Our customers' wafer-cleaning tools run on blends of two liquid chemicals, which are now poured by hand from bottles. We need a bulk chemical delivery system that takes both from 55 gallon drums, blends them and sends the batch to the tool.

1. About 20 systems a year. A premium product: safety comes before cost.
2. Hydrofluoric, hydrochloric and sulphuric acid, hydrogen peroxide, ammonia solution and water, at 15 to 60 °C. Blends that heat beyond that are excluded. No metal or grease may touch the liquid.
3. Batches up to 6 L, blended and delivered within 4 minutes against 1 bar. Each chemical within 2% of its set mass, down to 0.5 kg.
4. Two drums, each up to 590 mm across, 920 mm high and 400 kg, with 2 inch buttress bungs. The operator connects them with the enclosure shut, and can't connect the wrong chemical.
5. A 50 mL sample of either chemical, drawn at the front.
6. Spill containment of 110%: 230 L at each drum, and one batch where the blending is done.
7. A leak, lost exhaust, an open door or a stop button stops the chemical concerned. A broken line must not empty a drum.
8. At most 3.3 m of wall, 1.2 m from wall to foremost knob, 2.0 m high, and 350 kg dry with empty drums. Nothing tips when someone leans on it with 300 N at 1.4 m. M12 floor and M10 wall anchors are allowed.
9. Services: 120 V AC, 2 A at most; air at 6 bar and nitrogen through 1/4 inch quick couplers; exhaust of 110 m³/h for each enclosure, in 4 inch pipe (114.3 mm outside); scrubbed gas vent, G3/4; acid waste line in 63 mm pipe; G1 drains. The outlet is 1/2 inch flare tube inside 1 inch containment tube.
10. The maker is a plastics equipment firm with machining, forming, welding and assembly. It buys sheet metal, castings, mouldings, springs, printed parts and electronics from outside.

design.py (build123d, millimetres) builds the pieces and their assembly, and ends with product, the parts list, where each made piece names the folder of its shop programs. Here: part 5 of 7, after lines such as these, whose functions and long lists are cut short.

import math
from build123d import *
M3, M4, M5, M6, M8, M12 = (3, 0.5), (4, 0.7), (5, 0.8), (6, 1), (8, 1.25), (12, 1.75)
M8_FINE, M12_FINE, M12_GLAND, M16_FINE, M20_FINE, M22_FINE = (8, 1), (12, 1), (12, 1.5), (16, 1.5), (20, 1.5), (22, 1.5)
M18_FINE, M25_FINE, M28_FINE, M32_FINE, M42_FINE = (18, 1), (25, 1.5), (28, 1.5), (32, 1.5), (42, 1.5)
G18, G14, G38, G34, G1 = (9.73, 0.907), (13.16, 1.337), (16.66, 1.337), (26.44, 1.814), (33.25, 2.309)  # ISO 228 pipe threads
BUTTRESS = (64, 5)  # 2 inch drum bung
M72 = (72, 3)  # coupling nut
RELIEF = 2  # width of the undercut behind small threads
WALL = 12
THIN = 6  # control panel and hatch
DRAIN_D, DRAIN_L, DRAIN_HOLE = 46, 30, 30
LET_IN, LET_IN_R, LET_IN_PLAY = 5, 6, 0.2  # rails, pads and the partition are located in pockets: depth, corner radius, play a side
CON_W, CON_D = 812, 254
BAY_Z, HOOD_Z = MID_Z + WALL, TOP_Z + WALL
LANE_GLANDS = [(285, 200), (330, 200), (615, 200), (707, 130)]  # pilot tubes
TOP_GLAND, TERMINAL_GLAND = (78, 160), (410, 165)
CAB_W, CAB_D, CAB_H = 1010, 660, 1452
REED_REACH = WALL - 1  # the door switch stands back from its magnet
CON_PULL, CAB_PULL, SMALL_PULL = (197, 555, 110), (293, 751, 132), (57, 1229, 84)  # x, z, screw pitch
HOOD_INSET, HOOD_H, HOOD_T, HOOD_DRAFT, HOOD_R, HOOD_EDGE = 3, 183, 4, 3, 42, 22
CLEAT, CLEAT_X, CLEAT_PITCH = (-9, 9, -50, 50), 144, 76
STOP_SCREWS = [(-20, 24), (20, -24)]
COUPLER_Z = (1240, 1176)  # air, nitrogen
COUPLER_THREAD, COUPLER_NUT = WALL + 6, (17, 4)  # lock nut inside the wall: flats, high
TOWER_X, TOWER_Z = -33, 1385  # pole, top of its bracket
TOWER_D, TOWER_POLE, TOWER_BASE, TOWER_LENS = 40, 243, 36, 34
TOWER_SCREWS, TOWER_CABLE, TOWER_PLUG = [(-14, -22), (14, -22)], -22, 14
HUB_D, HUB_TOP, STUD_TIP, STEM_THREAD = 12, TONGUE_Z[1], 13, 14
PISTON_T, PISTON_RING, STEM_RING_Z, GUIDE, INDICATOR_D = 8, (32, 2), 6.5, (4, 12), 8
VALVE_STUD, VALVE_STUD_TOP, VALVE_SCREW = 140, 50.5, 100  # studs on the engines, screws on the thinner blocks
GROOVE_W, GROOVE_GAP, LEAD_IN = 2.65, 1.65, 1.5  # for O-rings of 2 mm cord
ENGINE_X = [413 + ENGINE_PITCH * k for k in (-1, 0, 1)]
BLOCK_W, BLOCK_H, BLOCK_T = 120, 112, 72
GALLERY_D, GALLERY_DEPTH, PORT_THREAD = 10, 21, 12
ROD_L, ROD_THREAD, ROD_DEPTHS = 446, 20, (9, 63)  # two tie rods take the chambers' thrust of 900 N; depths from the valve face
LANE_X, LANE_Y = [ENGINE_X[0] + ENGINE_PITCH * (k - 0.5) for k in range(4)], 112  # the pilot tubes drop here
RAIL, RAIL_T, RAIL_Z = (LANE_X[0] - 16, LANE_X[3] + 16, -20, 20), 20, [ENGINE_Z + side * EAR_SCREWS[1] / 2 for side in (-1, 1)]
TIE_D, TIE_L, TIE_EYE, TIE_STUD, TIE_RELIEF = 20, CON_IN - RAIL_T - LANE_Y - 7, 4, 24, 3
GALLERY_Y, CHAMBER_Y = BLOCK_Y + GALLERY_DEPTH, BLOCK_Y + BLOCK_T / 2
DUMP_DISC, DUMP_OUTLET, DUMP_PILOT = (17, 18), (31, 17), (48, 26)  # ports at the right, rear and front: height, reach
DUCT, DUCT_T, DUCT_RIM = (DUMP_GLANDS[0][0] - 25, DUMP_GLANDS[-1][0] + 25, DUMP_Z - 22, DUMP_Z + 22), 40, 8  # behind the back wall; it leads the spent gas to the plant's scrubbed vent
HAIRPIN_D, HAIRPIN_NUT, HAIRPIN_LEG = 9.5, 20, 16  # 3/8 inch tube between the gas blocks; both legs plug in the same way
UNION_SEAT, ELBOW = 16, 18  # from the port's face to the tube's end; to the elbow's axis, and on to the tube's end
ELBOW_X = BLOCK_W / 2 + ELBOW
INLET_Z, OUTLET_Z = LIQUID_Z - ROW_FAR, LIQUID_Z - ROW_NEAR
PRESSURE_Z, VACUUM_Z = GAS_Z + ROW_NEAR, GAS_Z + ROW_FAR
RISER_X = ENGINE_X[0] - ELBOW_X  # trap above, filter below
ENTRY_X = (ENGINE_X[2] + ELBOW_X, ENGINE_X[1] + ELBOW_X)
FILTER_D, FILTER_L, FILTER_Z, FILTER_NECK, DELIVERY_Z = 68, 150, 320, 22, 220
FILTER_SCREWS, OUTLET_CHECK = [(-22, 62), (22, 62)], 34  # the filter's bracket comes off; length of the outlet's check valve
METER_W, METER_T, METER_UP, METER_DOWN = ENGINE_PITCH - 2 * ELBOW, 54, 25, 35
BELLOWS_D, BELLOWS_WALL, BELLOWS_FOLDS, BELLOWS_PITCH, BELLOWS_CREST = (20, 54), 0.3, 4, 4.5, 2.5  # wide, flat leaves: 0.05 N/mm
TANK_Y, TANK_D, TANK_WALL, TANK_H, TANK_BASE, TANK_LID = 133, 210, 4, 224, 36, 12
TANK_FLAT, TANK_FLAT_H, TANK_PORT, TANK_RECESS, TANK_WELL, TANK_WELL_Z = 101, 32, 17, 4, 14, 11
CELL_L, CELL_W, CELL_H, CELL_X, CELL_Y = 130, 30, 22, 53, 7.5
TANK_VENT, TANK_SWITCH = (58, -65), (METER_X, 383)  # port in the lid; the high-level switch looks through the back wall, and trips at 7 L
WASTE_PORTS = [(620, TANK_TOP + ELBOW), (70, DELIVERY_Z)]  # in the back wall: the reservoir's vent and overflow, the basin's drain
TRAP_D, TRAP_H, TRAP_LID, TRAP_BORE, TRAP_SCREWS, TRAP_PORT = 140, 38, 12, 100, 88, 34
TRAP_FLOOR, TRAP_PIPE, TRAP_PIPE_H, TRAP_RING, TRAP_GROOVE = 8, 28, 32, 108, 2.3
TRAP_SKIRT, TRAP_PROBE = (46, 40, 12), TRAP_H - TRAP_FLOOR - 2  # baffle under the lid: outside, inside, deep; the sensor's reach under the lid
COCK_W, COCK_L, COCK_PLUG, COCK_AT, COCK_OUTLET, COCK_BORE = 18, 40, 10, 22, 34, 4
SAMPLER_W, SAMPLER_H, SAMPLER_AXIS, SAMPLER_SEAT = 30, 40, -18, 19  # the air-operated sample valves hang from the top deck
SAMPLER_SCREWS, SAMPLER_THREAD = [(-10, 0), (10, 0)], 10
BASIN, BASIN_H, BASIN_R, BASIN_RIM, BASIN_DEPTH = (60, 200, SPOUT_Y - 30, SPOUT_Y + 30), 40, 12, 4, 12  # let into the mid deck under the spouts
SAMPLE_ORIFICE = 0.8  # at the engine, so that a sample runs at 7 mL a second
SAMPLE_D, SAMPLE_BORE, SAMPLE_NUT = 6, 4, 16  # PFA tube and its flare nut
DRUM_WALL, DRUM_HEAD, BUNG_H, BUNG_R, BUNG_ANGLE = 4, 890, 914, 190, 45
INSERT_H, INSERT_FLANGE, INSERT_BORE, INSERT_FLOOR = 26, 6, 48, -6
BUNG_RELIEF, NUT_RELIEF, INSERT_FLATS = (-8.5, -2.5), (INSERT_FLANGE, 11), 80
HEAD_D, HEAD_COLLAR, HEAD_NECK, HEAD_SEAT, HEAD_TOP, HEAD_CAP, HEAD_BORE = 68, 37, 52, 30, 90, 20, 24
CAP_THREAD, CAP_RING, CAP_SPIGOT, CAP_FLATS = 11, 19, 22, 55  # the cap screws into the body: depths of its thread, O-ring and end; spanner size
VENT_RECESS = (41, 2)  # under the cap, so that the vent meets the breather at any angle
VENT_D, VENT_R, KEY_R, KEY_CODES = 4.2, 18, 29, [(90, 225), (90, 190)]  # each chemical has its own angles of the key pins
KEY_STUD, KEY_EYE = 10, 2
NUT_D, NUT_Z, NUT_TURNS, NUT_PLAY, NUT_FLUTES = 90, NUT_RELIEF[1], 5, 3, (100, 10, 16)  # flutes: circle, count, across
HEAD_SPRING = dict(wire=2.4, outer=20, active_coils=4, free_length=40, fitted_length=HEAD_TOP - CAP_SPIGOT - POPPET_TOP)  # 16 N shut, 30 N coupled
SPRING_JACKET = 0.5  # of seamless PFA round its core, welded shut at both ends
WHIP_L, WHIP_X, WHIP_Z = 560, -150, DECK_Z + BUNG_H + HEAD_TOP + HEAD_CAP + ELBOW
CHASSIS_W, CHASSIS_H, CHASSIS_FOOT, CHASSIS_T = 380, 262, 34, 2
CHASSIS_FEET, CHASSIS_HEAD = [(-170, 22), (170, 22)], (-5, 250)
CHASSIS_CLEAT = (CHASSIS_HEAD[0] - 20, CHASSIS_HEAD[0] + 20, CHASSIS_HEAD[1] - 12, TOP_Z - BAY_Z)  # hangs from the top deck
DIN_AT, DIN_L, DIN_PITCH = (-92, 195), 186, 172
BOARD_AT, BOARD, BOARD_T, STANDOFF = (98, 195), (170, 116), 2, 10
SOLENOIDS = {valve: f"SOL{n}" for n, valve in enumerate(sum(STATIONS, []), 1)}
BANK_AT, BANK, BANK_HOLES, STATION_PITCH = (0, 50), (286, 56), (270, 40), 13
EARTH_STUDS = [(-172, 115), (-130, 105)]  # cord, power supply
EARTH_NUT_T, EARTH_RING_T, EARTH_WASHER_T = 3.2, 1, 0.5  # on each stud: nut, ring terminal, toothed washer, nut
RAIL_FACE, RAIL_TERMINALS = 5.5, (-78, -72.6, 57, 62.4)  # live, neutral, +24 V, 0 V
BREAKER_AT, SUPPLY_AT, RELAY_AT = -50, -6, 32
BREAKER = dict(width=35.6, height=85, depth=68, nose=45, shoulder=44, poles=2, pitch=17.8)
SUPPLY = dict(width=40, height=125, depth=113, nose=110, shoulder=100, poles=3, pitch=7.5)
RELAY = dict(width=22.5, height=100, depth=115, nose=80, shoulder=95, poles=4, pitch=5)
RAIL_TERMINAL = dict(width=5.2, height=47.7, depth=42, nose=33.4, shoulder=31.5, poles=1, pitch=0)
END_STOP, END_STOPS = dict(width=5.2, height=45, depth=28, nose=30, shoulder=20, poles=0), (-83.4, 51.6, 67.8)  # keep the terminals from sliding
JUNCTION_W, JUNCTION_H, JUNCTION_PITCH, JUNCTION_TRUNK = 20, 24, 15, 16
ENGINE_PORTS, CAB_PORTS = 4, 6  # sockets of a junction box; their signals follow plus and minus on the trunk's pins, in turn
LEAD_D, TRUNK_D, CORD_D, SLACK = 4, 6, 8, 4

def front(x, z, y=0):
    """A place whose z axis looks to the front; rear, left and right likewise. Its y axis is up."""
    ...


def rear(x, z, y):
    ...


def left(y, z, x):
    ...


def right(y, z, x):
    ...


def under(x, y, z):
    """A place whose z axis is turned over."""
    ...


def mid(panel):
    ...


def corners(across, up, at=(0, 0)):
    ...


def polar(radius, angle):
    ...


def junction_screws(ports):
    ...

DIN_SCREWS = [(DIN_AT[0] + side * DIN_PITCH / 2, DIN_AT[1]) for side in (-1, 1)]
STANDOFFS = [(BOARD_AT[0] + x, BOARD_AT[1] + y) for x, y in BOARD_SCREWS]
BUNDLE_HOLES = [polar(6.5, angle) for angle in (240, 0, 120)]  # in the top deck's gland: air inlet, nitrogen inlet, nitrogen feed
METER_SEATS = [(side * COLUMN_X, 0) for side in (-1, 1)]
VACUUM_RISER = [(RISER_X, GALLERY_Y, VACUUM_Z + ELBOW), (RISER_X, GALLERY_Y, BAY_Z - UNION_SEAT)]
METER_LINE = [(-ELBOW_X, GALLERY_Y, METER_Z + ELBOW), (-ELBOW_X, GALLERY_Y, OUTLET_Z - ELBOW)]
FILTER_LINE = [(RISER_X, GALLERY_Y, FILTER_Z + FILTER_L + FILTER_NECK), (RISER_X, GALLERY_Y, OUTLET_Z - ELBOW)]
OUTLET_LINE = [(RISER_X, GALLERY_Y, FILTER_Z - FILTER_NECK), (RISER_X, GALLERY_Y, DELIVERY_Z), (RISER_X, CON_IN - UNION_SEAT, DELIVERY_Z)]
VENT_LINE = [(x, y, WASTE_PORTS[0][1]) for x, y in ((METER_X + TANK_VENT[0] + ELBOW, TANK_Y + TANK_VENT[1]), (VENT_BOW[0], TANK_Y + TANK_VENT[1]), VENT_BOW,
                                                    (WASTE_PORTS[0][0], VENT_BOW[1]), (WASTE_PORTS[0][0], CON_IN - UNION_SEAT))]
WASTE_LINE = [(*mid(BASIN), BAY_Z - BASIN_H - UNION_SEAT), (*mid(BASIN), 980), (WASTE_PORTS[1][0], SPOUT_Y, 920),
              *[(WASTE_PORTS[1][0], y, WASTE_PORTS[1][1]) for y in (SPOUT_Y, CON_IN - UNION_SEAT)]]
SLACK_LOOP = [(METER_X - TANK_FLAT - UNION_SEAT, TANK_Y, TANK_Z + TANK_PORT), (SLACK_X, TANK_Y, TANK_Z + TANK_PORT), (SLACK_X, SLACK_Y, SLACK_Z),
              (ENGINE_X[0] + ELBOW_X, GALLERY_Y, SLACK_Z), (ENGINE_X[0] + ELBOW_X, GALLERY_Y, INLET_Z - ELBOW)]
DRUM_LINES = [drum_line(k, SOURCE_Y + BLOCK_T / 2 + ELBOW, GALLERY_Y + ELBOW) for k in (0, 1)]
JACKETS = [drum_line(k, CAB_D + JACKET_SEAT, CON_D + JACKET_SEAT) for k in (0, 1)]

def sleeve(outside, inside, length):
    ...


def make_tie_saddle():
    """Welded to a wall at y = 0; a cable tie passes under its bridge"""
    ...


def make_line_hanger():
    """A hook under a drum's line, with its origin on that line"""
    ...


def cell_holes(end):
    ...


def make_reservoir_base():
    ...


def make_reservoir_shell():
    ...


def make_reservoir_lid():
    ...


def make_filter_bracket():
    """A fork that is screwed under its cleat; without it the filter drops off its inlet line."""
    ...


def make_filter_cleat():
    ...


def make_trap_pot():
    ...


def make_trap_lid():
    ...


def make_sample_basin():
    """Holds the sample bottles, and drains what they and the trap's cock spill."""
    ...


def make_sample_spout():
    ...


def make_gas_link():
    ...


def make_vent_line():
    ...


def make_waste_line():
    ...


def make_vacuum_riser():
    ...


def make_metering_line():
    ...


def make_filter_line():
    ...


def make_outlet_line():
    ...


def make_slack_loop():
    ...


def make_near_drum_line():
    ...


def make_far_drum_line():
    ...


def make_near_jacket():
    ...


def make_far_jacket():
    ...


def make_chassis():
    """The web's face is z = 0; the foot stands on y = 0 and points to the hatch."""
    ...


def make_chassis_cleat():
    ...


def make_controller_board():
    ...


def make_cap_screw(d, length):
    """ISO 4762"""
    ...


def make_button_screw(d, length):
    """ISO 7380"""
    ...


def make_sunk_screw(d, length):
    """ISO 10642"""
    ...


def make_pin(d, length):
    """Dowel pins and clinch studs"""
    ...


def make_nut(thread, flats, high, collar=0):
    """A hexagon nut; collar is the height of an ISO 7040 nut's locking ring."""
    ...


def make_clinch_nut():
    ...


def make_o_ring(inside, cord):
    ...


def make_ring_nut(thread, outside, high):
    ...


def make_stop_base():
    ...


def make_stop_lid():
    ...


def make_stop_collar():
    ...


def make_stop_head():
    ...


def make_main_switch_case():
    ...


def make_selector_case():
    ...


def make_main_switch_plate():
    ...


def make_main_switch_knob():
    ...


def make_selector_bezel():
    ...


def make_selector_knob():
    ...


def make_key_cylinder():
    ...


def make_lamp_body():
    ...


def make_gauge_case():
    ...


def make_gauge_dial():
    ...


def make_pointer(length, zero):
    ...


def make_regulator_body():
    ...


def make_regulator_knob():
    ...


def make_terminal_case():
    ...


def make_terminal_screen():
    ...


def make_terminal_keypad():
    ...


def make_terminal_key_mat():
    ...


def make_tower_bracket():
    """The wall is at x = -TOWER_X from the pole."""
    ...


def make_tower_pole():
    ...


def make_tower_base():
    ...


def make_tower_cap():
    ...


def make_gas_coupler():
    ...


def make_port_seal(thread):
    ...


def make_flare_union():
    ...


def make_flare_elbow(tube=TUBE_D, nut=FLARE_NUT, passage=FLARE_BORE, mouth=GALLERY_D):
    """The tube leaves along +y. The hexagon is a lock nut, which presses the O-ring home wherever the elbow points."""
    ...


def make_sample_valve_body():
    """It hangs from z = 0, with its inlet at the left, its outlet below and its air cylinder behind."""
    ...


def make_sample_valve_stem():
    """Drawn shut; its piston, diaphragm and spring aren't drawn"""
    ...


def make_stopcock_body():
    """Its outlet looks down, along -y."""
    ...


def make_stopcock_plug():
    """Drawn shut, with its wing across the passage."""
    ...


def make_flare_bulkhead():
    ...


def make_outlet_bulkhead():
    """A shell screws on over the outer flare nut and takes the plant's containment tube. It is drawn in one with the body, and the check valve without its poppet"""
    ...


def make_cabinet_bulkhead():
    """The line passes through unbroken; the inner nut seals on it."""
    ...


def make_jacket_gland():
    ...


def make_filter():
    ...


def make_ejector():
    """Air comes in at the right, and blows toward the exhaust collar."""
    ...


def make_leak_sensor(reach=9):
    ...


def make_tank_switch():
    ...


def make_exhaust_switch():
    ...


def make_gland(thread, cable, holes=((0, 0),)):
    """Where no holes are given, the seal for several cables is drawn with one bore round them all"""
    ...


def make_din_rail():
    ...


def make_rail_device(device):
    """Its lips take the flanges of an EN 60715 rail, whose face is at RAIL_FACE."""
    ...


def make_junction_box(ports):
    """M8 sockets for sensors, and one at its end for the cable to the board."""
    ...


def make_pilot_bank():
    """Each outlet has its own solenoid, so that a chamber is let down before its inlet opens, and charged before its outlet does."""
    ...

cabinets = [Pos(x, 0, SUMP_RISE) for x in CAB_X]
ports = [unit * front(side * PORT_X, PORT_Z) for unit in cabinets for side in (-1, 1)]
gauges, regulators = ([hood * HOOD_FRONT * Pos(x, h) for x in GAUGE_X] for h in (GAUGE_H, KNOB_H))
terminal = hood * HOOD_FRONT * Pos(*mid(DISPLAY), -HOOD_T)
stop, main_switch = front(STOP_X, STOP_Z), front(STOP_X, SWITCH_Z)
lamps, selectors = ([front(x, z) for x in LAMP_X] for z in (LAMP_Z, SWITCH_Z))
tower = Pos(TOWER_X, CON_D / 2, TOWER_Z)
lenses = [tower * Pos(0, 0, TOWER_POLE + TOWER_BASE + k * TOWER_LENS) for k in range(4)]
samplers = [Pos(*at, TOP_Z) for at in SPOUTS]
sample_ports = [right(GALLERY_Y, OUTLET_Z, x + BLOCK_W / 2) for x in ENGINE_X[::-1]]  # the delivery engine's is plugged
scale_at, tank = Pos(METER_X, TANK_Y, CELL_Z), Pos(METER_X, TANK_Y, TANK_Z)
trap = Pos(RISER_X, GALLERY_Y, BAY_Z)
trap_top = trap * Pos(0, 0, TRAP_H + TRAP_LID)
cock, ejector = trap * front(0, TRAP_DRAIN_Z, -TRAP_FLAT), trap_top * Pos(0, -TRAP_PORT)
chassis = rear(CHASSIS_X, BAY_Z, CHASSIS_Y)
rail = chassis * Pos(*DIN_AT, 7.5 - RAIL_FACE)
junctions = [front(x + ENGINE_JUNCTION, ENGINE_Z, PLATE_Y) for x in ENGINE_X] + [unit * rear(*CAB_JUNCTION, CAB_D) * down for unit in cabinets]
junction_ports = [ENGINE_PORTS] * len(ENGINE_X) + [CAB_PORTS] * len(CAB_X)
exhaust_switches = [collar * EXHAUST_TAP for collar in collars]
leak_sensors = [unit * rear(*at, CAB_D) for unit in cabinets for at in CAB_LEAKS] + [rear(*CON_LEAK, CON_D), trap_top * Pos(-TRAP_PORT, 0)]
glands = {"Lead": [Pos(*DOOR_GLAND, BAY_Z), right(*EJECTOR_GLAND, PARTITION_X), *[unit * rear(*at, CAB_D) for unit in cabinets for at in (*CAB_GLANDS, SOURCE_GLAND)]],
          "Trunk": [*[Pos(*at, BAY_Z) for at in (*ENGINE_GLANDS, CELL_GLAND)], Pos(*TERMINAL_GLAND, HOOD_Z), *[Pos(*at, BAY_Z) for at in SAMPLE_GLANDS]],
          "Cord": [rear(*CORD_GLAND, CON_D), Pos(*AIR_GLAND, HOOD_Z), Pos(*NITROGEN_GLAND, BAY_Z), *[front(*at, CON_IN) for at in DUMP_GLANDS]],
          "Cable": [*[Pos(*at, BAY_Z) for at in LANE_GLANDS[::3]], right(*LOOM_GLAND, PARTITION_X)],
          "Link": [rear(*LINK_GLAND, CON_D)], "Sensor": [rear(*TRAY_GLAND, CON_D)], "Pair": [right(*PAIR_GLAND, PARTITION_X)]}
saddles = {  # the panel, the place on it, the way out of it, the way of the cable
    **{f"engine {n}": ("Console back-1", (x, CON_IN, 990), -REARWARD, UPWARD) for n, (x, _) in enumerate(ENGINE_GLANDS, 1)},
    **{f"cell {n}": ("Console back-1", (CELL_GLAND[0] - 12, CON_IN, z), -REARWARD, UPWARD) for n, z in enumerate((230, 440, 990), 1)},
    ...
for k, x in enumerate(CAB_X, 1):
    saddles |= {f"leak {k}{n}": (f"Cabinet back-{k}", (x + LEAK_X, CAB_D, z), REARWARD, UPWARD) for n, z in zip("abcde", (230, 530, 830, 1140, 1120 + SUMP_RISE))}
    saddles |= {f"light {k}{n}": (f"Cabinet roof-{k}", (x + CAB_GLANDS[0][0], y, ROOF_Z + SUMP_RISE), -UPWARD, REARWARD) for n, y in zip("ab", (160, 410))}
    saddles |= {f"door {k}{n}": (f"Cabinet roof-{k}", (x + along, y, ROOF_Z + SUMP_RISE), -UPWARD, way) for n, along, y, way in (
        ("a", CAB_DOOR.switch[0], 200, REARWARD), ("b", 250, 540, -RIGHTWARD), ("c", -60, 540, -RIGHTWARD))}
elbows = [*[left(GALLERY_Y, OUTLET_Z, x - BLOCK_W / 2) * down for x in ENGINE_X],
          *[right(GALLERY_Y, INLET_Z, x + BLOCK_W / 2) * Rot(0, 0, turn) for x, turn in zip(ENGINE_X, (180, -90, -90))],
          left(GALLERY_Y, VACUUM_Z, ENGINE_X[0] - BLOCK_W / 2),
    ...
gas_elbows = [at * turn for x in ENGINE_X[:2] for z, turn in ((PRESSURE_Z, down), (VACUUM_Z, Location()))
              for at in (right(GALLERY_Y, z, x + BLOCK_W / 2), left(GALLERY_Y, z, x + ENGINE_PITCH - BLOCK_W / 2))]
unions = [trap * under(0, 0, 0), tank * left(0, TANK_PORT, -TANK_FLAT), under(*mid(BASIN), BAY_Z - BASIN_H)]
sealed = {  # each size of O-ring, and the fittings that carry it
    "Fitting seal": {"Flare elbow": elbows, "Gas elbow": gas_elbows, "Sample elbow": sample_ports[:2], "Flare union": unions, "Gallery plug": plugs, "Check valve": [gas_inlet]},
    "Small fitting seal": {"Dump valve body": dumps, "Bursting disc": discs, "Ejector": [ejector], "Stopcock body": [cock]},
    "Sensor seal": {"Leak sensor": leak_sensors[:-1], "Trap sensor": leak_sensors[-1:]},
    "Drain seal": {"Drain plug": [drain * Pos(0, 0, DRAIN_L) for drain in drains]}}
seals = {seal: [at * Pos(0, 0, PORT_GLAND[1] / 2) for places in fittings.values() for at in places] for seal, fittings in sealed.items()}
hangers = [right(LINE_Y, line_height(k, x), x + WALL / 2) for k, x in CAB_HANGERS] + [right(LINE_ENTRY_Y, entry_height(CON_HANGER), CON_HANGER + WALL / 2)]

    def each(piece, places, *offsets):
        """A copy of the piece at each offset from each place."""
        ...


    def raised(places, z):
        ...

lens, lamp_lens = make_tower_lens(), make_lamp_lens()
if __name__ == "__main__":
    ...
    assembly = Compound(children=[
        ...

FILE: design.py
        *each(make_sunk_screw(6, 25), [tank], *raised(cell_holes(1), TANK_RECESS)),  # Platform screw
        tank * make_reservoir_base(),  # Reservoir base-1
        tank * Pos(0, 0, TANK_BASE) * make_reservoir_shell(),  # Reservoir shell-1
        tank * Pos(0, 0, TANK_BASE + TANK_H + TANK_LID) * make_reservoir_lid(),  # Reservoir lid-1
        Pos(RISER_X, GALLERY_Y, FILTER_Z) * make_filter_bracket(),  # Filter bracket-1
        Pos(RISER_X, GALLERY_Y, FILTER_Z + WALL) * make_filter_cleat(),  # Filter cleat-1
        *each(make_cap_screw(6, 25), [under(RISER_X, GALLERY_Y, FILTER_Z - WALL)], *FILTER_SCREWS),  # Filter screw
        Pos(RISER_X, GALLERY_Y, FILTER_Z) * make_filter(),  # Filter-1
        trap * make_trap_pot(),  # Trap pot-1
        trap * Pos(0, 0, TRAP_H - TRAP_GROOVE / 2) * make_o_ring(TRAP_RING, 3),  # Trap seal-1
        trap_top * make_trap_lid(),  # Trap lid-1
        *each(make_cap_screw(5, 60), [trap_top], *corners(TRAP_SCREWS, TRAP_SCREWS)),  # Trap screw
        ejector * make_ejector(),  # Ejector-1
        cock * make_stopcock_body(),  # Stopcock body-1
        cock * rear(0, COCK_AT, 0) * make_stopcock_plug(),  # Stopcock plug-1

        *each(make_flare_elbow(), elbows),  # Flare elbow
        *each(make_flare_union(), unions),  # Flare union
        *each(make_flare_elbow(HAIRPIN_D, HAIRPIN_NUT, 6), gas_elbows),  # Gas elbow
        *each(make_port_seal(G38), seals["Fitting seal"]),  # Fitting seal
        *each(make_port_seal(G14), seals["Small fitting seal"]),  # Small fitting seal
        *each(make_port_seal(M12_FINE), seals["Sensor seal"]),  # Sensor seal
        *each(make_port_seal(G1), seals["Drain seal"]),  # Drain seal
        rear(RISER_X, DELIVERY_Z, CON_D) * make_outlet_bulkhead(),  # Outlet bulkhead-1
        *each(make_flare_bulkhead(), [rear(*at, CON_D) for at in WASTE_PORTS]),  # Waste bulkhead
        *each(make_cabinet_bulkhead(), cabinets, rear(WHIP_X, WHIP_Z, CAB_D)),  # Cabinet bulkhead
        *each(make_jacket_gland(), [rear(x, INLET_Z, CON_D) for x in ENTRY_X]),  # Jacket gland
        *each(make_gas_link(), [Pos(x + ELBOW_X, GALLERY_Y, z) * Rot(turn, 0, 0) for x in ENGINE_X[:2] for z, turn in ((PRESSURE_Z, 180), (VACUUM_Z, 0))], (0, 0, ELBOW)),  # Gas link
        Pos(*VACUUM_RISER[0]) * make_vacuum_riser(),  # Vacuum riser-1
        *each(make_metering_line(), [Pos(x, 0) for x in ENGINE_X[1:]], METER_LINE[0]),  # Metering line
        Pos(*FILTER_LINE[0]) * make_filter_line(),  # Filter line-1
        Pos(*OUTLET_LINE[0]) * make_outlet_line(),  # Outlet line-1
        Pos(*SLACK_LOOP[0]) * make_slack_loop(),  # Slack loop-1
        Pos(*VENT_LINE[0]) * make_vent_line(),  # Vent line-1
        Pos(*WASTE_LINE[0]) * make_waste_line(),  # Waste line-1
        Pos(*DRUM_LINES[0][0]) * make_near_drum_line(),  # Near drum line-1
        Pos(*DRUM_LINES[1][0]) * make_far_drum_line(),  # Far drum line-1
        Pos(*JACKETS[0][0]) * make_near_jacket(),  # Near jacket-1
        Pos(*JACKETS[1][0]) * make_far_jacket(),  # Far jacket-1
        *each(make_line_hanger(), hangers),  # Line hanger
        *each(make_flare_elbow(SAMPLE_D, SAMPLE_NUT, SAMPLE_BORE, SAMPLE_ORIFICE), sample_ports[:2]),  # Sample elbow
        *each(make_sample_valve_body(), samplers),  # Sample valve body
        *each(make_sample_valve_stem(), samplers, rear(0, SAMPLER_AXIS, 0)),  # Sample valve stem
        *each(make_button_screw(4, 20), samplers, *raised(SAMPLER_SCREWS, WALL)),  # Sample valve screw
        *each(make_sample_spout(), samplers, under(0, 0, -SAMPLER_H)),  # Sample spout
        Pos(*mid(BASIN), BAY_Z) * make_sample_basin(),  # Sample basin-1

        stop * make_stop_base(),  # Stop base-1
        *each(make_button_screw(4, 12), [stop], *raised(STOP_SCREWS, 2.5)),  # Stop screw
        stop * make_stop_lid(),  # Stop lid-1
        stop * make_stop_collar(),  # Stop collar-1
        stop * make_stop_head(),  # Stop head-1
        main_switch * make_main_switch_plate(),  # Main switch plate-1
        main_switch * make_main_switch_case(),  # Main switch case-1
        main_switch * make_main_switch_knob(),  # Main switch knob-1
        *each(make_selector_bezel(), selectors[:2]),  # Selector bezel
        *each(make_selector_case(), selectors),  # Contact block
        *each(make_selector_knob(), selectors[:2]),  # Selector knob
        selectors[2] * make_selector_bezel(),  # Key bezel-1
        selectors[2] * make_key_cylinder(),  # Key cylinder-1
        *each(make_lamp_body(), lamps),  # Lamp body
        *each(lamp_lens, lamps[:2]),  # Green lens
        lamps[2] * lamp_lens,  # Red lens-1
        *each(make_ring_nut(M22_FINE, 29, 5), lamps, under(0, 0, -THIN)),  # Lamp nut
        *each(make_gauge_case(), gauges),  # Gauge case
        *each(make_gauge_dial(), gauges, (0, 0, 3)),  # Gauge dial
        *each(make_pointer(17, 135), gauges, (0, 0, 3)),  # Gauge pointer
        *each(make_ring_nut(M42_FINE, 50, 6), gauges, under(0, 0, -HOOD_T)),  # Gauge nut
        regulators[0] * make_regulator_body(),  # Regulator body-1
        regulators[1] * make_regulator_body(),  # Pump regulator body-1
        regulators[0] * make_regulator_knob(),  # Regulator knob-1
        regulators[1] * make_regulator_knob(),  # Pump regulator knob-1
        *each(make_ring_nut(M28_FINE, 36, 8), regulators),  # Regulator nut
        terminal * make_terminal_case(),  # Terminal case-1
        terminal * make_terminal_screen(),  # Terminal screen-1
        terminal * make_terminal_keypad(),  # Terminal keypad-1
        terminal * make_terminal_key_mat(),  # Terminal key mat-1
        *each(make_button_screw(4, 12), [terminal], *[under(*at, -WALL - 3) for at in corners(2 * CLEAT_X, CLEAT_PITCH)]),  # Terminal screw
        tower * make_tower_bracket(),  # Tower bracket-1
        *each(make_button_screw(5, 20), [right(CON_D / 2, TOWER_Z, WALL)], *TOWER_SCREWS),  # Tower screw
        tower * make_tower_pole(),  # Tower pole-1
        tower * Pos(0, 0, TOWER_POLE) * make_tower_base(),  # Tower base-1
        lenses[0] * lens,  # Tower green lamp-1
        lenses[1] * lens,  # Tower amber lamp-1
        lenses[2] * lens,  # Tower red lamp-1
        lenses[3] * make_tower_cap(),  # Tower cap-1
        *each(make_gas_coupler(), [left(CON_D / 2, z, 0) for z in COUPLER_Z]),  # Gas coupler
        *each(make_nut(G14, *COUPLER_NUT), [right(CON_D / 2, z, WALL) for z in COUPLER_Z]),  # Coupler nut

        chassis * make_chassis(),  # Chassis-1
        chassis * Pos(*mid(CHASSIS_CLEAT), -CHASSIS_T) * make_chassis_cleat(),  # Chassis cleat-1
        *each(make_button_screw(5, 12), [chassis], *[rear(0, 0, CHASSIS_T) * Pos(*at) for at in CHASSIS_FEET], CHASSIS_HEAD),  # Chassis screw
        *each(make_clinch_nut(), [chassis], *[under(*at, -CHASSIS_T) for at in DIN_SCREWS + corners(*BANK_HOLES, BANK_AT)]),  # Clinch nut
        *each(sleeve(4.2, 3, STANDOFF), [chassis], *raised(STANDOFFS, -CHASSIS_T)),  # Board standoff
        *each(make_pin(4, 12), [chassis], *raised(EARTH_STUDS, -CHASSIS_T)),  # Earth stud
        *each(make_nut(M4, 7, EARTH_NUT_T), [chassis], *[at for z in (0, EARTH_NUT_T + EARTH_RING_T + EARTH_WASHER_T) for at in raised(EARTH_STUDS, z)]),  # Earth nut
        *each(sleeve(8, 4.3, EARTH_WASHER_T), [chassis], *raised(EARTH_STUDS, EARTH_NUT_T + EARTH_RING_T)),  # Toothed washer
        chassis * Pos(*BOARD_AT, STANDOFF - CHASSIS_T) * make_controller_board(),  # Controller board-1
        *each(make_cap_screw(3, 8), [chassis], *raised(STANDOFFS, STANDOFF - CHASSIS_T + BOARD_T)),  # Board screw
        chassis * Pos(*DIN_AT) * make_din_rail(),  # Din rail-1
        *each(make_button_screw(4, 8), [chassis], *raised(DIN_SCREWS, 1)),  # Din screw
        rail * Pos(BREAKER_AT, 0) * make_rail_device(BREAKER),  # Breaker-1
        rail * Pos(SUPPLY_AT, 0) * make_rail_device(SUPPLY),  # Power supply-1
        rail * Pos(RELAY_AT, 0) * make_rail_device(RELAY),  # Safety relay-1
        *each(make_rail_device(RAIL_TERMINAL), [rail * Pos(x, 0) for x in RAIL_TERMINALS]),  # Rail terminal
        *each(make_rail_device(END_STOP), [rail * Pos(x, 0) for x in END_STOPS]),  # Rail end stop
        chassis * Pos(*BANK_AT) * make_pilot_bank(),  # Pilot bank-1
        *each(make_button_screw(4, 12), [chassis], *raised(corners(*BANK_HOLES, BANK_AT), 6)),  # Bank screw
        Pos(*TOP_GLAND, HOOD_Z) * make_gland(M32_FINE, CORD_D, BUNDLE_HOLES),  # Bundle gland-1
        *each(make_gland(M20_FINE, 10.5), glands["Cable"]),  # Cable gland
        *each(make_gland(M25_FINE, 12.5), glands["Link"]),  # Link gland
        *each(make_gland(M20_FINE, 8.7), glands["Sensor"]),  # Sensor gland
        *each(make_gland(M16_FINE, 2 * LEAD_D), glands["Pair"]),  # Pair gland
        *each(make_gland(M16_FINE, CORD_D), glands["Cord"]),  # Cord gland
        *each(make_gland(M12_GLAND, TRUNK_D), glands["Trunk"]),  # Trunk gland
        *each(make_gland(M12_GLAND, LEAD_D), glands["Lead"]),  # Lead gland
        *each(make_gland(M25_FINE, 14.5), [Pos(*at, BAY_Z) for at in LANE_GLANDS[1:3]]),  # Tube gland
        *each(make_leak_sensor(), leak_sensors[:-1]),  # Leak sensor
        leak_sensors[-1] * make_leak_sensor(TRAP_PROBE),  # Trap sensor-1
        rear(*TANK_SWITCH, CON_D) * make_tank_switch(),  # High level sensor-1
        *each(make_exhaust_switch(), exhaust_switches),  # Exhaust switch
        *each(make_junction_box(ENGINE_PORTS), junctions[:3]),  # Junction box
        *each(make_junction_box(CAB_PORTS), junctions[3:]),  # Cabinet junction box
        *each(make_cap_screw(4, 35), [box * Pos(*at, JUNCTION_H) for box, ports in zip(junctions, junction_ports) for at in junction_screws(ports)]),  # Junction screw
        *each(make_tie_saddle(), [Plane(at, run, run.cross(out)).location for _, at, out, run in saddles.values()]),  # Tie saddle
    ])

    # ======== Product

    def some(piece, *numbers):
        return [f"{piece}-{n}" for n in numbers]

    def nth(k, *pieces):
        """The copies of the k-th like unit, from 0. A piece that the unit has several of is (name, count)."""
        counted = [piece if isinstance(piece, tuple) else (piece, 1) for piece in pieces]
        return [f"{name}-{k * count + n + 1}" for name, count in counted for n in range(count)]

    def point(place, *at):
        return [round(v, 3) for v in (place * Pos(*at)).position]

    def way(place, sign=1):
        return [round(sign * v, 6) for v in place.z_axis.direction]

    def made(material, finish, *names, **more):
        return {name: {"folder": name.lower().replace(" ", "_"), "material": material, "finish": finish, **more} for name in names}

    def bought(what, material, finish, grams, *threads, **more):
        return {"bought": what, "material": material, "finish": finish, "grams": grams, **({"threads": list(threads)} if threads else {}), **more}

    def thread(male, size, z0, z1, at=Location()):
        return {"male": male, "d": size[0], "pitch": size[1], "from": point(at, 0, 0, z0), "to": point(at, 0, 0, z1)}

    def head_threads(code):
        return [thread(False, M28_FINE, HEAD_TOP - VENT_RECESS[1], HEAD_TOP - CAP_THREAD - 1), *[thread(False, M4, INSERT_H, HEAD_COLLAR, Pos(*polar(KEY_R, a))) for a in code]]

    def pull(pitch, grams):
        return bought(f"bow handle, oval section, {pitch} mm centres, M6", "PA6-GF30", BLACK, grams, *[thread(False, M6, 0, 14, Pos(0, side * pitch / 2)) for side in (-1, 1)])

    WHITE, IVORY, BLACK, GREY = "#e9e9e4 plastic", "#dcdcce plastic", "black plastic", "light grey plastic"
    TINTED, MILKY, SNOW, AMBER = "#5a5b66 clear", "#dfe6ea plastic", "white plastic", "#e4dcc0 plastic"
    STEEL, RUBBER = "stainless steel", "black rubber"
    HINGE = "surface hinge 52 x 46, PVC, stainless pin"
    STOP_UNIT = "emergency stop station 66 x 66, 39 mm head, 2 NC, 3 A 240 V, rear entry"
    MAIN_UNIT = "main switch 2-pole 16 A 400 V, plate 40 x 40, 22 mm centre fixing"
    SELECTOR, KEY_UNIT = "selector switch head 22 mm, 2 positions, maintained", "key switch head 22 mm, 2 positions, maintained"
    LAMP, GAUGE = "dome signal lamp 22 mm, LED 24 V 0.5 W", "panel pressure gauge 50 mm, 0 to 7 bar, 4 mm push-in"
    REGULATOR, ROOF_GAUGE = "panel pressure regulator, 0 to 7 bar, relieving, 8 mm push-in", "differential pressure gauge, 0 to 250 Pa, 112 mm dial"
    TERMINAL, TOWER = "operator terminal, 240 x 128 LCD, 18 keys, RS-232, 24 V 5 W", "light tower 40 mm, 3 segments, wall bracket with M8 socket, LED 24 V 3 W"
    DRUM = "tight-head drum 55 gallon, two 2 inch buttress bungs"
    STOPCOCK = "PFA drain cock G1/4 with PTFE plug, 4 mm bore, vacuum to 4 bar"
    SAMPLE_VALVE = "PFA sample valve with pneumatic actuator, shut by its spring, 6 mm flare inlet with clamp nut, G1/4 outlet, 7 bar"
    DUMP_VALVE = "PFA vent valve with pneumatic actuator, opened by its spring, shut from 1.5 bar, positionable G1/4 stub, G1/4 side port, non-return outlet with 8 mm flare and clamp nut"
    PUMP_REGULATOR = "panel pressure regulator, 0 to 2.1 bar, relieving, 8 mm push-in"
    stub = thread(True, G38, 0, -10)
    through_wall = thread(True, G34, 0, -WALL)

    pieces = {
        **made("PP", IVORY, "Plinth post", "Cabinet plinth post", "Wet bay post", "Upper post", "Cabinet post", "Mullion"),
        **made("PP", "#cbccce plastic", "Tray deck", "Mid deck", "Top deck", "Drum deck", "Drum grating"),
        **made("PP", WHITE, "Tray rib", "Console plinth board", "Console plinth end", "Anchor lug", "Console front", "Console side", "Console back",
               "Gas bay side", "Electric bay side", "Upper back", "Partition", "Lintel", "Control panel", "Hood pillar", "Hood", "Display cleat", "Rear hatch",
               "Exhaust collar", "Sump floor", "Sump rib", "Cabinet plinth board", "Cabinet plinth side", "Cabinet front", "Cabinet side",
               "Cabinet back", "Cabinet roof", "Gauge cover", "Gauge box front", "Gauge box back", "Console door stop", "Cabinet door stop", "Console door",
               "Small door stop", "Engine plate", "Metering pad", "Scale pedestal", "Filter bracket", "Line hanger", "Tie saddle", "Chassis cleat",
               "Tray floor", "Source pad", "Filter cleat", "Head holster", "Sample basin", "Overflow stub", "Sump brace", "Tie ear"),
        **made("PP", WHITE, "Vent duct", threads=[thread(False, G34, WALL - DUCT_T, -DUCT_T)]),
        **made("PP", WHITE, "Drain socket", threads=[thread(False, G1, 0, DRAIN_L)]),
        **made("PP", WHITE, "Engine rail", threads=[thread(False, M12, 0, -RAIL_T - LET_IN, Pos(x - mid(RAIL)[0], 0)) for x in LANE_X]),
        **made("PP", WHITE, "Tie post", threads=[thread(True, M12, -TIE_RELIEF, -TIE_STUD)]),
        **made("PVC", TINTED, "Cabinet door", "Small door"),
        **made("PVC", "dark grey plastic", "Cuff clamp"),
        **made("acrylic", TINTED, "Gauge window"),
        **made("acrylic", "#8c8c88 clear", "Port ring"),
        **made("rubber CR", "#2c2c2a rubber", "Port gasket"),
        **made("PP", BLACK, "Port body"),
        **made("PTFE", SNOW, "Liquid block", "Gas block", "Source block", "Trap pot", "Trap lid", "Head poppet"),
        **made("PTFE", SNOW, "Metering block", threads=[thread(False, G14, 0, -PORT_THREAD, front(x, -BLOCK_T / 2, -METER_DOWN)) for x, _ in METER_SEATS]),
        **made("PTFE", SNOW, "Nozzle", "Sample spout", threads=[thread(True, G14, -RELIEF, -10)]),
        **made("PTFE", SNOW, "Diaphragm", flexible=True, threads=[thread(True, M6, HUB_TOP + RELIEF, STUD_TIP)]),
        **made("PVDF", AMBER, "Valve cylinder"),
        **made("PVDF", AMBER, "Key pin", threads=[thread(True, M4, -RELIEF, -KEY_STUD)]),
        **made("PVDF", AMBER, "Valve piston", threads=[thread(False, M6, HUB_TOP, HUB_TOP + STEM_THREAD)]),
        **made("PP", "#3c5f9e plastic", "Valve cap"),
        **made("PP", SNOW, "Coupling nut", threads=[thread(False, M72, NUT_Z, INSERT_H)]),
        **made("PFA", MILKY, "Drum insert", "Second drum insert", threads=[thread(True, M72, NUT_Z, INSERT_H), thread(True, BUTTRESS, BUNG_RELIEF[0], -INSERT_H)]),
        **made("PFA", MILKY, "Head body", threads=head_threads(KEY_CODES[0])),
        **made("PFA", MILKY, "Second head body", threads=head_threads(KEY_CODES[1])),
        **made("PFA", MILKY, "Head cap", threads=[thread(True, M28_FINE, -GROOVE_W, -CAP_THREAD)]),
        **made("PFA", MILKY, "Dip tube", "Dump tube", "Chamber", "Reservoir base", "Reservoir shell", "Reservoir lid"),
        **made("PFA", MILKY, "Vent line", "Waste line", "Gas link", "Vacuum riser", "Metering line", "Filter line", "Outlet line", "Slack loop",
               "Near drum line", "Far drum line", "Near jacket", "Far jacket", flexible=True),
        **made("LDPE", "#aab4dc plastic", "Sensing tube", flexible=True),
        **made("stainless steel 304", STEEL, "Chassis", "Wall tie", "Cabinet tie"),
        **made("stainless steel 304", SNOW, "Valve spring"),  # PTFE-coated against the fumes, like the nut plates
        **made("stainless steel 316", SNOW, "Engine nut plate", "Metering nut plate", "Source nut plate", "Scale base", "Scale platform"),
        **made("stainless steel 316", STEEL, "Scale spacer"),
        **made("stainless steel 316", STEEL, "Tie rod", threads=[thread(True, M6, end * ROD_L / 2, end * (ROD_L / 2 - ROD_THREAD)) for end in (-1, 1)]),
        **made("FR4", "green", "Controller board"),
        **{name: {"bought": size, "finish": STEEL} for name, size in {
            "Hood screw": "ISO7380 M4x16", "Hatch screw": "ISO7380 M4x16", "Light screw": "ISO7380 M4x12", "Window screw": "ISO7380 M4x12", "Stop screw": "ISO7380 M4x12",
            "Terminal screw": "ISO7380 M4x12", "Bank screw": "ISO7380 M4x12", "Din screw": "ISO7380 M4x8", "Chassis screw": "ISO7380 M5x12", "Tower screw": "ISO7380 M5x20",
            "Port screw": "ISO7380 M5x25", "Pull screw": "ISO7380 M6x20", "Hinge wall screw": "ISO10642 M4x16", "Hinge door screw": "ISO10642 M4x14",
            "Platform screw": "ISO10642 M6x25", "Board screw": "ISO4762 M3x8", "Valve stud": f"ROD M4x{VALVE_STUD}", "Trap screw": "ISO4762 M5x60", "Plate screw": "ISO4762 M6x25",
            "Filter screw": "ISO4762 M6x25", "Cell screw": "ISO4762 M6x35", "Metering screw": "ISO4762 M6x80", "Overload stop": "ISO4026 M6x12",
            "Lower pivot": "ISO2338 4x16", "Clinch nut": "CLINCH M4", "Board standoff": "STANDOFF M3x10", "Earth stud": "STUD M4x12",
            "Earth nut": "ISO4032 M4", "Rod nut": "ISO7040 M6", "Junction screw": "ISO4762 M4x35", "Sample valve screw": "ISO7380 M4x20",
            "Cuff screw": "ISO4762 M5x40", "Scale base screw": "ISO4762 M6x25", "Wall tie screw": "ISO4762 M8x30", "Wall tie nut": "ISO7040 M8",
            "Valve screw": f"ISO4762 M4x{VALVE_SCREW}", "Valve nut": "ISO4032 M4", "Source screw": "ISO4762 M6x80", "Catch screw": "WOOD 3x10", "Magnet screw": "WOOD 3x10"}.items()},
        **{name: {"bought": f"ORING {size}", "material": "rubber FFKM"} for name, size in {
            "Bung seal": "64x3", "Head seal": "44x2", "Nipple seal": "16x2", "Poppet seal": "14x2.5", "Chamber seal": "48x2", "Trap seal": f"{TRAP_RING}x3",
            "Cap seal": "20x2", "Fitting seal": "17x1.5", "Small fitting seal": "13x1.5"}.items()},
        "Piston seal": {"bought": "ORING {}x{}".format(*PISTON_RING), "material": "rubber FKM"},
        "Stem seal": {"bought": "ORING 9x1.5", "material": "rubber FKM"},
        "Sensor seal": {"bought": "ORING 12x1.5", "material": "rubber FKM"},
        "Drain seal": {"bought": "ORING 33x1.5", "material": "rubber FKM"},
        "Disc spring stack": bought("nine disc spring washers DIN 2093, 8 x 4.2 x 0.4, stacked in series, 5.4 free, stainless, PTFE-coated", "stainless spring steel 301", STEEL, 1),
        "Nozzle bellows": bought(f"PTFE weighing bellows, {BELLOWS_D[1]} across, {BELLOWS_WALL} wall, 12 mm cuff and 18 mm spigot", "PTFE", SNOW, 15, flexible=True),
        "Head spring": bought("encapsulated compression spring {core:g} x {outer} x {free_length}, {active_coils} active coils, 1.7 N/mm, C-22 core sealed in a {jacket} PFA jacket"
                              .format(core=HEAD_SPRING["wire"] - 2 * SPRING_JACKET, jacket=SPRING_JACKET, **HEAD_SPRING), "PFA", MILKY, 6.6),
        "Port insert": {"bought": "INSERT M5x8"},
        "Pivot washer": {"bought": "NYLON M4"},
        "Upper pivot": bought("dowel pin with M3 draw thread DIN 7979, 4 x 50, stainless", "stainless steel 304", STEEL, 4.6),
        **{name: bought(f"neodymium pot magnet 12 x 4.5, epoxy-coated, countersunk at its {pole} pole, 25 N", "neodymium magnet", GREY, 3.1)
           for name, pole in (("Catch magnet", "north"), ("Door magnet", "south"))},
        "Toothed washer": bought("toothed lock washer DIN 6797, 4.3 x 8", "stainless steel 304", STEEL, 0.1),
        "Rod washer": bought("large washer ISO7093 M6, 18 x 1.6, stainless", "stainless steel 316", STEEL, 2.8),
        "Console gasket": bought("soft EPDM sponge strip 5 x 5, semi-closed cells, 3 kPa at 30%, joined to a ring of 2650", "foam", "grey rubber", 8),
        "Cabinet gasket": bought("soft EPDM sponge strip 5 x 5, semi-closed cells, 3 kPa at 30%, joined to a ring of 4080", "foam", "grey rubber", 12),
        "Hinge wall leaf": bought(HINGE, "PVC", "#b4b6c0 plastic", 11),
        "Hinge door leaf": bought(HINGE, "PVC", "#b4b6c0 plastic", 7),
        "Console pull": pull(CON_PULL[2], 85),
        "Cabinet pull": pull(CAB_PULL[2], 95),
        "Small pull": pull(SMALL_PULL[2], 42),
        "Door switch": bought("reed door interlock switch with M8 connector, 24 V 0.1 A, IP67", "PP", GREY, 8, thread(True, M8_FINE, 0, -REED_REACH)),
        "Glove": bought("butyl glove with accordion sleeve, 800 long, either hand, beaded cuff", "rubber", RUBBER, 380),
        "Drum": bought(DRUM, "HDPE", "#2a32c8 plastic", 9800, *[thread(False, BUTTRESS, DRUM_HEAD - DRUM_WALL, BUNG_H - 2.4, Pos(*polar(BUNG_R, BUNG_ANGLE + a))) for a in (0, 180)]),
        "Bung plug": bought("bung plug 2 inch buttress", "HDPE", SNOW, 45, thread(True, BUTTRESS, 0, -20)),
        "Breather": bought("sintered PTFE breather M5, 5 L/min", "PTFE", SNOW, 2, thread(True, M5, 0, -10)),
        "Drain plug": bought("PP plug G1 with O-ring recess", "PP", SNOW, 26, thread(True, G1, 0, -17)),
        "Cabinet light": bought("LED bar light 500 mm, 24 V 7 W, IP67", "PC", SNOW, 180),
        "Roof gauge case": bought(ROOF_GAUGE, "aluminium A380", "#2e2e2e paint", 480),
        "Roof gauge dial": bought(ROOF_GAUGE, "aluminium", "#c8c8c0 paint", 30),
        "Roof gauge pointer": bought(ROOF_GAUGE, "aluminium", "red paint", 0.3),
        "Sensing tap": bought("push-in elbow G1/8, 6 mm tube, PP", "PP", SNOW, 6, thread(True, G18, 0, -10)),
        "Level sensor": bought("capacitive level sensor with pipe clip 52, 24 V 10 mA, PNP", "PP", "#e08a1e plastic", 18),
        "Bursting disc": bought("hooded PFA bursting disc holder G1/4, 3 bar", "PFA", MILKY, 9, thread(True, G14, 0, -10)),
        "Pilot fitting": bought("push-in pneumatic fitting M5, 4 mm tube, PP, 10 bar", "PP", GREY, 2, thread(True, M5, 0, -4)),
        "Pilot tee": bought("push-in pneumatic run tee fitting M5, 4 mm tube, PP, 10 bar", "PP", GREY, 3, thread(True, M5, 0, -4)),
        "Dump valve body": bought(DUMP_VALVE, "PFA", MILKY, 80, thread(True, G14, 0, -10), thread(False, G14, 0, -PORT_THREAD, right(0, *DUMP_DISC))),
        "Dump valve stem": bought(DUMP_VALVE, "PTFE", SNOW, 1.8),
        "Gallery plug": bought("PFA plug G3/8", "PFA", MILKY, 9, stub),
        "Check valve": bought("PFA check valve G3/8, 8 mm push-in", "PFA", MILKY, 20, stub),
        "Flare elbow": bought("PFA flare elbow, 1/2 inch tube x G3/8, positionable, with lock nut and clamp nut", "PFA", MILKY, 32, stub),
        "Gas elbow": bought("PFA flare elbow, 3/8 inch tube x G3/8, positionable, with lock nut and clamp nut", "PFA", MILKY, 26, stub),
        "Sample elbow": bought(f"PFA flare elbow with {SAMPLE_ORIFICE} mm orifice, 6 mm tube x G3/8, positionable, with lock nut and clamp nut", "PFA", MILKY, 22, stub),
        "Sample valve body": bought(SAMPLE_VALVE, "PFA", MILKY, 100, thread(False, G14, -SAMPLER_H, PORT_THREAD - SAMPLER_H),
                                    *[thread(False, M4, 0, -SAMPLER_THREAD, Pos(*at)) for at in SAMPLER_SCREWS]),
        "Sample valve stem": bought(SAMPLE_VALVE, "PTFE", SNOW, 1.2),
        "Stopcock body": bought(STOPCOCK, "PFA", MILKY, 26, thread(True, G14, 0, -10)),
        "Stopcock plug": bought(STOPCOCK, "PTFE", SNOW, 11),
        "Flare union": bought("PFA flare connector, 1/2 inch tube x G3/8, with clamp nut", "PFA", MILKY, 22, stub),
        "Outlet bulkhead": bought("PFA dual containment bulkhead check valve, 1/2 inch flare ends in 1 inch tube, with clamp nuts", "PFA", MILKY, 190, through_wall),
        "Waste bulkhead": bought("PFA flare bulkhead union, 1/2 inch tube, with clamp nuts", "PFA", MILKY, 60, through_wall),
        "Cabinet bulkhead": bought("PFA dual containment bulkhead, 1/2 in 1 inch tube, with clamp nuts", "PFA", MILKY, 75, through_wall),
        "Jacket gland": bought("PFA gland, 1 inch tube x G3/4, with clamp nut", "PFA", MILKY, 45, through_wall),
        "Filter": bought("PFA capsule filter 0.1 micron, 1/2 inch flare ends with clamp nuts", "PFA", MILKY, 450),
        "Ejector": bought("PTFE air ejector with tail pipe, nozzle 1 mm, -0.85 bar, G1/4", "PTFE", SNOW, 120, thread(True, G14, 0, -10)),
        "Load cell": bought("load cell single point, 30 kg, 130 x 30 x 22, 2 mV/V, stainless, welded shut, PTFE-coated, IP68", "stainless steel 17-4PH", STEEL, 450,
                            *[thread(False, M6, 0, CELL_H, Pos(*at)) for at in cell_holes(1)]),
        "Stop base": bought(STOP_UNIT, "PC", BLACK, 50),
        "Stop lid": bought(STOP_UNIT, "PC", "#c8b41e plastic", 35),
        "Stop collar": bought(STOP_UNIT, "PA6", "dark grey plastic", 40),
        "Stop head": bought(STOP_UNIT, "PA6", "#b4141e plastic", 14),
        "Main switch plate": bought(MAIN_UNIT, "PA6", "#c8b41e plastic", 12, thread(True, M22_FINE, 0, -THIN - 8)),
        "Main switch knob": bought(MAIN_UNIT, "PA6", "#a01014 plastic", 15),
        "Main switch case": bought("main switch contact case, 2-pole 16 A 400 V", "PA6-GF30 V0", BLACK, 60, thread(False, M22_FINE, -THIN, -THIN - 10)),
        "Selector bezel": bought(SELECTOR, "PA6", BLACK, 8, thread(True, M22_FINE, 0, -THIN - 8)),
        "Selector knob": bought(SELECTOR, "PA6", BLACK, 5),
        "Key bezel": bought(KEY_UNIT, "PA6", BLACK, 8, thread(True, M22_FINE, 0, -THIN - 8)),
        "Key cylinder": bought(KEY_UNIT, "zinc", "chrome", 25),
        "Contact block": bought("switch contact block 1 NO, 24 V 3 A, with fixing ring", "PA6-GF30 V0", BLACK, 25, thread(False, M22_FINE, -THIN, -THIN - 10)),
        "Lamp body": bought(LAMP, "PA6", BLACK, 15, thread(True, M22_FINE, 0, -28)),
        "Green lens": bought(LAMP, "PC", "#14b428 plastic", 5),
        "Red lens": bought(LAMP, "PC", "#d21e23 plastic", 5),
        "Lamp nut": bought("ring nut M22 x 1.5", "PA6", BLACK, 2, thread(False, M22_FINE, 0, 5)),
        "Gauge case": bought(GAUGE, "ABS", BLACK, 70, thread(True, M42_FINE, 0, -26)),
        "Gauge dial": bought(GAUGE, "aluminium", "white paint", 3),
        "Gauge pointer": bought(GAUGE, "aluminium", "black paint", 0.2),
        "Gauge nut": bought("ring nut M42 x 1.5", "PA6", BLACK, 4, thread(False, M42_FINE, 0, 6)),
        "Regulator body": bought(REGULATOR, "PBT-GF30", "dark grey plastic", 110, thread(True, M28_FINE, -HOOD_T, 10)),
        "Regulator knob": bought(REGULATOR, "acetal (POM)", "#262626 plastic", 14),
        "Pump regulator body": bought(PUMP_REGULATOR, "PBT-GF30", "dark grey plastic", 110, thread(True, M28_FINE, -HOOD_T, 10)),
        "Pump regulator knob": bought(PUMP_REGULATOR, "acetal (POM)", "#262626 plastic", 14),
        "Regulator nut": bought("ring nut M28 x 1.5", "PA6", "#262626 plastic", 4, thread(False, M28_FINE, 0, 8)),
        "Terminal case": bought(TERMINAL, "ABS", "#464646 plastic", 520),
        "Terminal screen": bought(TERMINAL, "PC", "#1496b4 plastic", 70),
        "Terminal keypad": bought(TERMINAL, "PC", "#32328c plastic", 8),
        "Terminal key mat": bought(TERMINAL, "PC", GREY, 20),
        "Tower bracket": bought(TOWER, "ABS", "#c3c3b4 plastic", 70, *[thread(False, M5, 0, -12, right(0, 0, -TOWER_X) * Pos(*at)) for at in TOWER_SCREWS]),
        "Tower pole": bought(TOWER, "aluminium", "aluminium", 80),
        "Tower base": bought(TOWER, "PC", "#5a5a5a plastic", 35),
        "Tower green lamp": bought(TOWER, "PC", "#1eb41e plastic", 35),
        "Tower amber lamp": bought(TOWER, "PC", "#dc8c28 plastic", 35),
        "Tower red lamp": bought(TOWER, "PC", "#d22328 plastic", 35),
        "Tower cap": bought(TOWER, "PC", BLACK, 8),
        "Gas coupler": bought("quick coupler socket G1/4, bulkhead type, 8 mm push-in tail, 10 bar", "stainless steel 316", STEEL, 170, thread(True, G14, 0, -COUPLER_THREAD)),
        "Coupler nut": bought("hex lock nut G1/4, 17 across flats, 4 high", "stainless steel 316", STEEL, 4, thread(False, G14, 0, COUPLER_NUT[1])),
        "Din rail": bought("top-hat rail 35 x 7.5, 186 long", "steel DC01", "zinc steel", 62),
        "Breaker": bought("circuit breaker 2-pole C4 240 V", "PA6-GF30 V0", GREY, 136),
        "Power supply": bought("rail power supply 24 V 5 A 120 W", "PA6-GF30 V0", GREY, 432.3),
        "Safety relay": bought("safety relay 24 V", "PA6-GF30 V0", "yellow plastic", 192.7),
        "Rail terminal": bought("rail terminal 2.5 mm2 24 A", "PA6-GF30 V0", "grey plastic", 7.3),
        "Rail end stop": bought("snap-on end bracket for 35 mm top-hat rail, 5.2 wide", "PA6", "grey plastic", 4),
        "Pilot bank": bought(f"solenoid valve manifold, {SOLENOIDS} x 3/2 closed at rest, 24 V 0.5 W each, 34-way ribbon header", "aluminium", "aluminium", 1400),
        "Bundle gland": bought("PVDF cable gland M32 x 1.5, long thread, seal for three 8 mm tubes", "PVDF", GREY, 37, thread(True, M32_FINE, 0, -WALL)),
        "Tube gland": bought("PVDF cable gland M25 x 1.5, long thread, seal for nine 4 mm tubes", "PVDF", GREY, 25, thread(True, M25_FINE, 0, -WALL)),
        "Cable gland": bought("PVDF cable gland M20 x 1.5, long thread, seal for four 4 mm cables", "PVDF", GREY, 17, thread(True, M20_FINE, 0, -WALL)),
        "Link gland": bought("PVDF cable gland M25 x 1.5, long thread, seal for two 6 mm cables and two 4 mm tubes", "PVDF", GREY, 25, thread(True, M25_FINE, 0, -WALL)),
        "Sensor gland": bought("PVDF cable gland M20 x 1.5, long thread, seal for three 4 mm cables", "PVDF", GREY, 17, thread(True, M20_FINE, 0, -WALL)),
        "Pair gland": bought("PVDF cable gland M16 x 1.5, long thread, seal for two 4 mm tubes", "PVDF", GREY, 11, thread(True, M16_FINE, 0, -WALL)),
        "Cord gland": bought("PVDF cable gland M16 x 1.5, long thread, cable 5 to 8 mm", "PVDF", GREY, 11, thread(True, M16_FINE, 0, -WALL)),
        "Trunk gland": bought("PVDF cable gland M12 x 1.5, long thread, cable 4 to 6 mm", "PVDF", GREY, 6, thread(True, M12_GLAND, 0, -WALL)),
        "Lead gland": bought("PVDF cable gland M12 x 1.5, long thread, cable 2 to 4 mm", "PVDF", GREY, 6, thread(True, M12_GLAND, 0, -WALL)),
        "Junction box": bought("passive distribution box, four M8 sockets and an 8-pole M8 trunk, 24 V 1.5 A, IP67", "PBT-GF30", BLACK, 55),
        "Cabinet junction box": bought("passive distribution box, six M8 sockets and an 8-pole M8 trunk, 24 V 1.5 A, IP67", "PBT-GF30", BLACK, 72),
        "Leak sensor": bought("optical liquid sensor M12, PFA tip, 24 V 25 mA", "PFA", MILKY, 15, thread(True, M12_FINE, 0, -WALL)),
        "Trap sensor": bought("optical liquid sensor M12, long PFA tip, 24 V 25 mA", "PFA", MILKY, 18, thread(True, M12_FINE, 0, -WALL)),
        "High level sensor": bought("capacitive level sensor M18, PP case, reach 15 mm, 24 V 10 mA, PNP", "PP", "#e08a1e plastic", 25, thread(True, M18_FINE, 0, -WALL)),
        "Exhaust switch": bought("differential pressure switch G1/8, opens under 40 Pa of suction, 24 V 0.1 A", "PP", GREY, 70, thread(True, G18, 0, -10)),
    }

    bodies, joins, joints, stops, springs, drives, followers, order = {"frame": ["Tray deck-1"]}, [], [], [], [], [], [], []
    FROM_FRONT, FROM_REAR, FROM_LEFT, FROM_RIGHT, FROM_ABOVE, FROM_BELOW = [0, -1, 0], [0, 1, 0], [-1, 0, 0], [1, 0, 0], [0, 0, 1], [0, 0, -1]

    def join(how, first, *others):
        joins.extend([first, other, how] for other in others)

    def joint(name, kind, copies, at, axis, travel, on="frame", **more):
        bodies[name] = copies
        joints.append({"name": name, "type": kind, "on": on, "moves": name, "at": at, "axis": axis, "range": travel, **more})

    def put(copies, side=None, travel=40, **more):
        return {"put": [copies] if isinstance(copies, str) else copies, **({"from": side, "travel": travel} if side else {}), **more}

    def group(name, *steps):
        return {"group": name, "steps": list(steps)}

    def weld(copies, side, *onto, travel=40):
        """The step that sets these copies in place, where they are hot-gas welded to the others named."""
        step = put(copies, side, travel)
        for copy in step["put"]:
            join("weld", copy, *onto)
        return step

    seal_of = {fitting: f"{seal}-{n}" for seal, fittings in sealed.items()
               for n, fitting in enumerate(nth(0, *[(piece, len(places)) for piece, places in fittings.items()]), 1)}

    def screw_in(fittings, side, travel=40):
        """The steps that lay each fitting's O-ring on its port and screw the fitting in."""
        return [put([seal_of[fitting] for fitting in fittings if fitting in seal_of], side, travel), put(fittings, side, travel)]
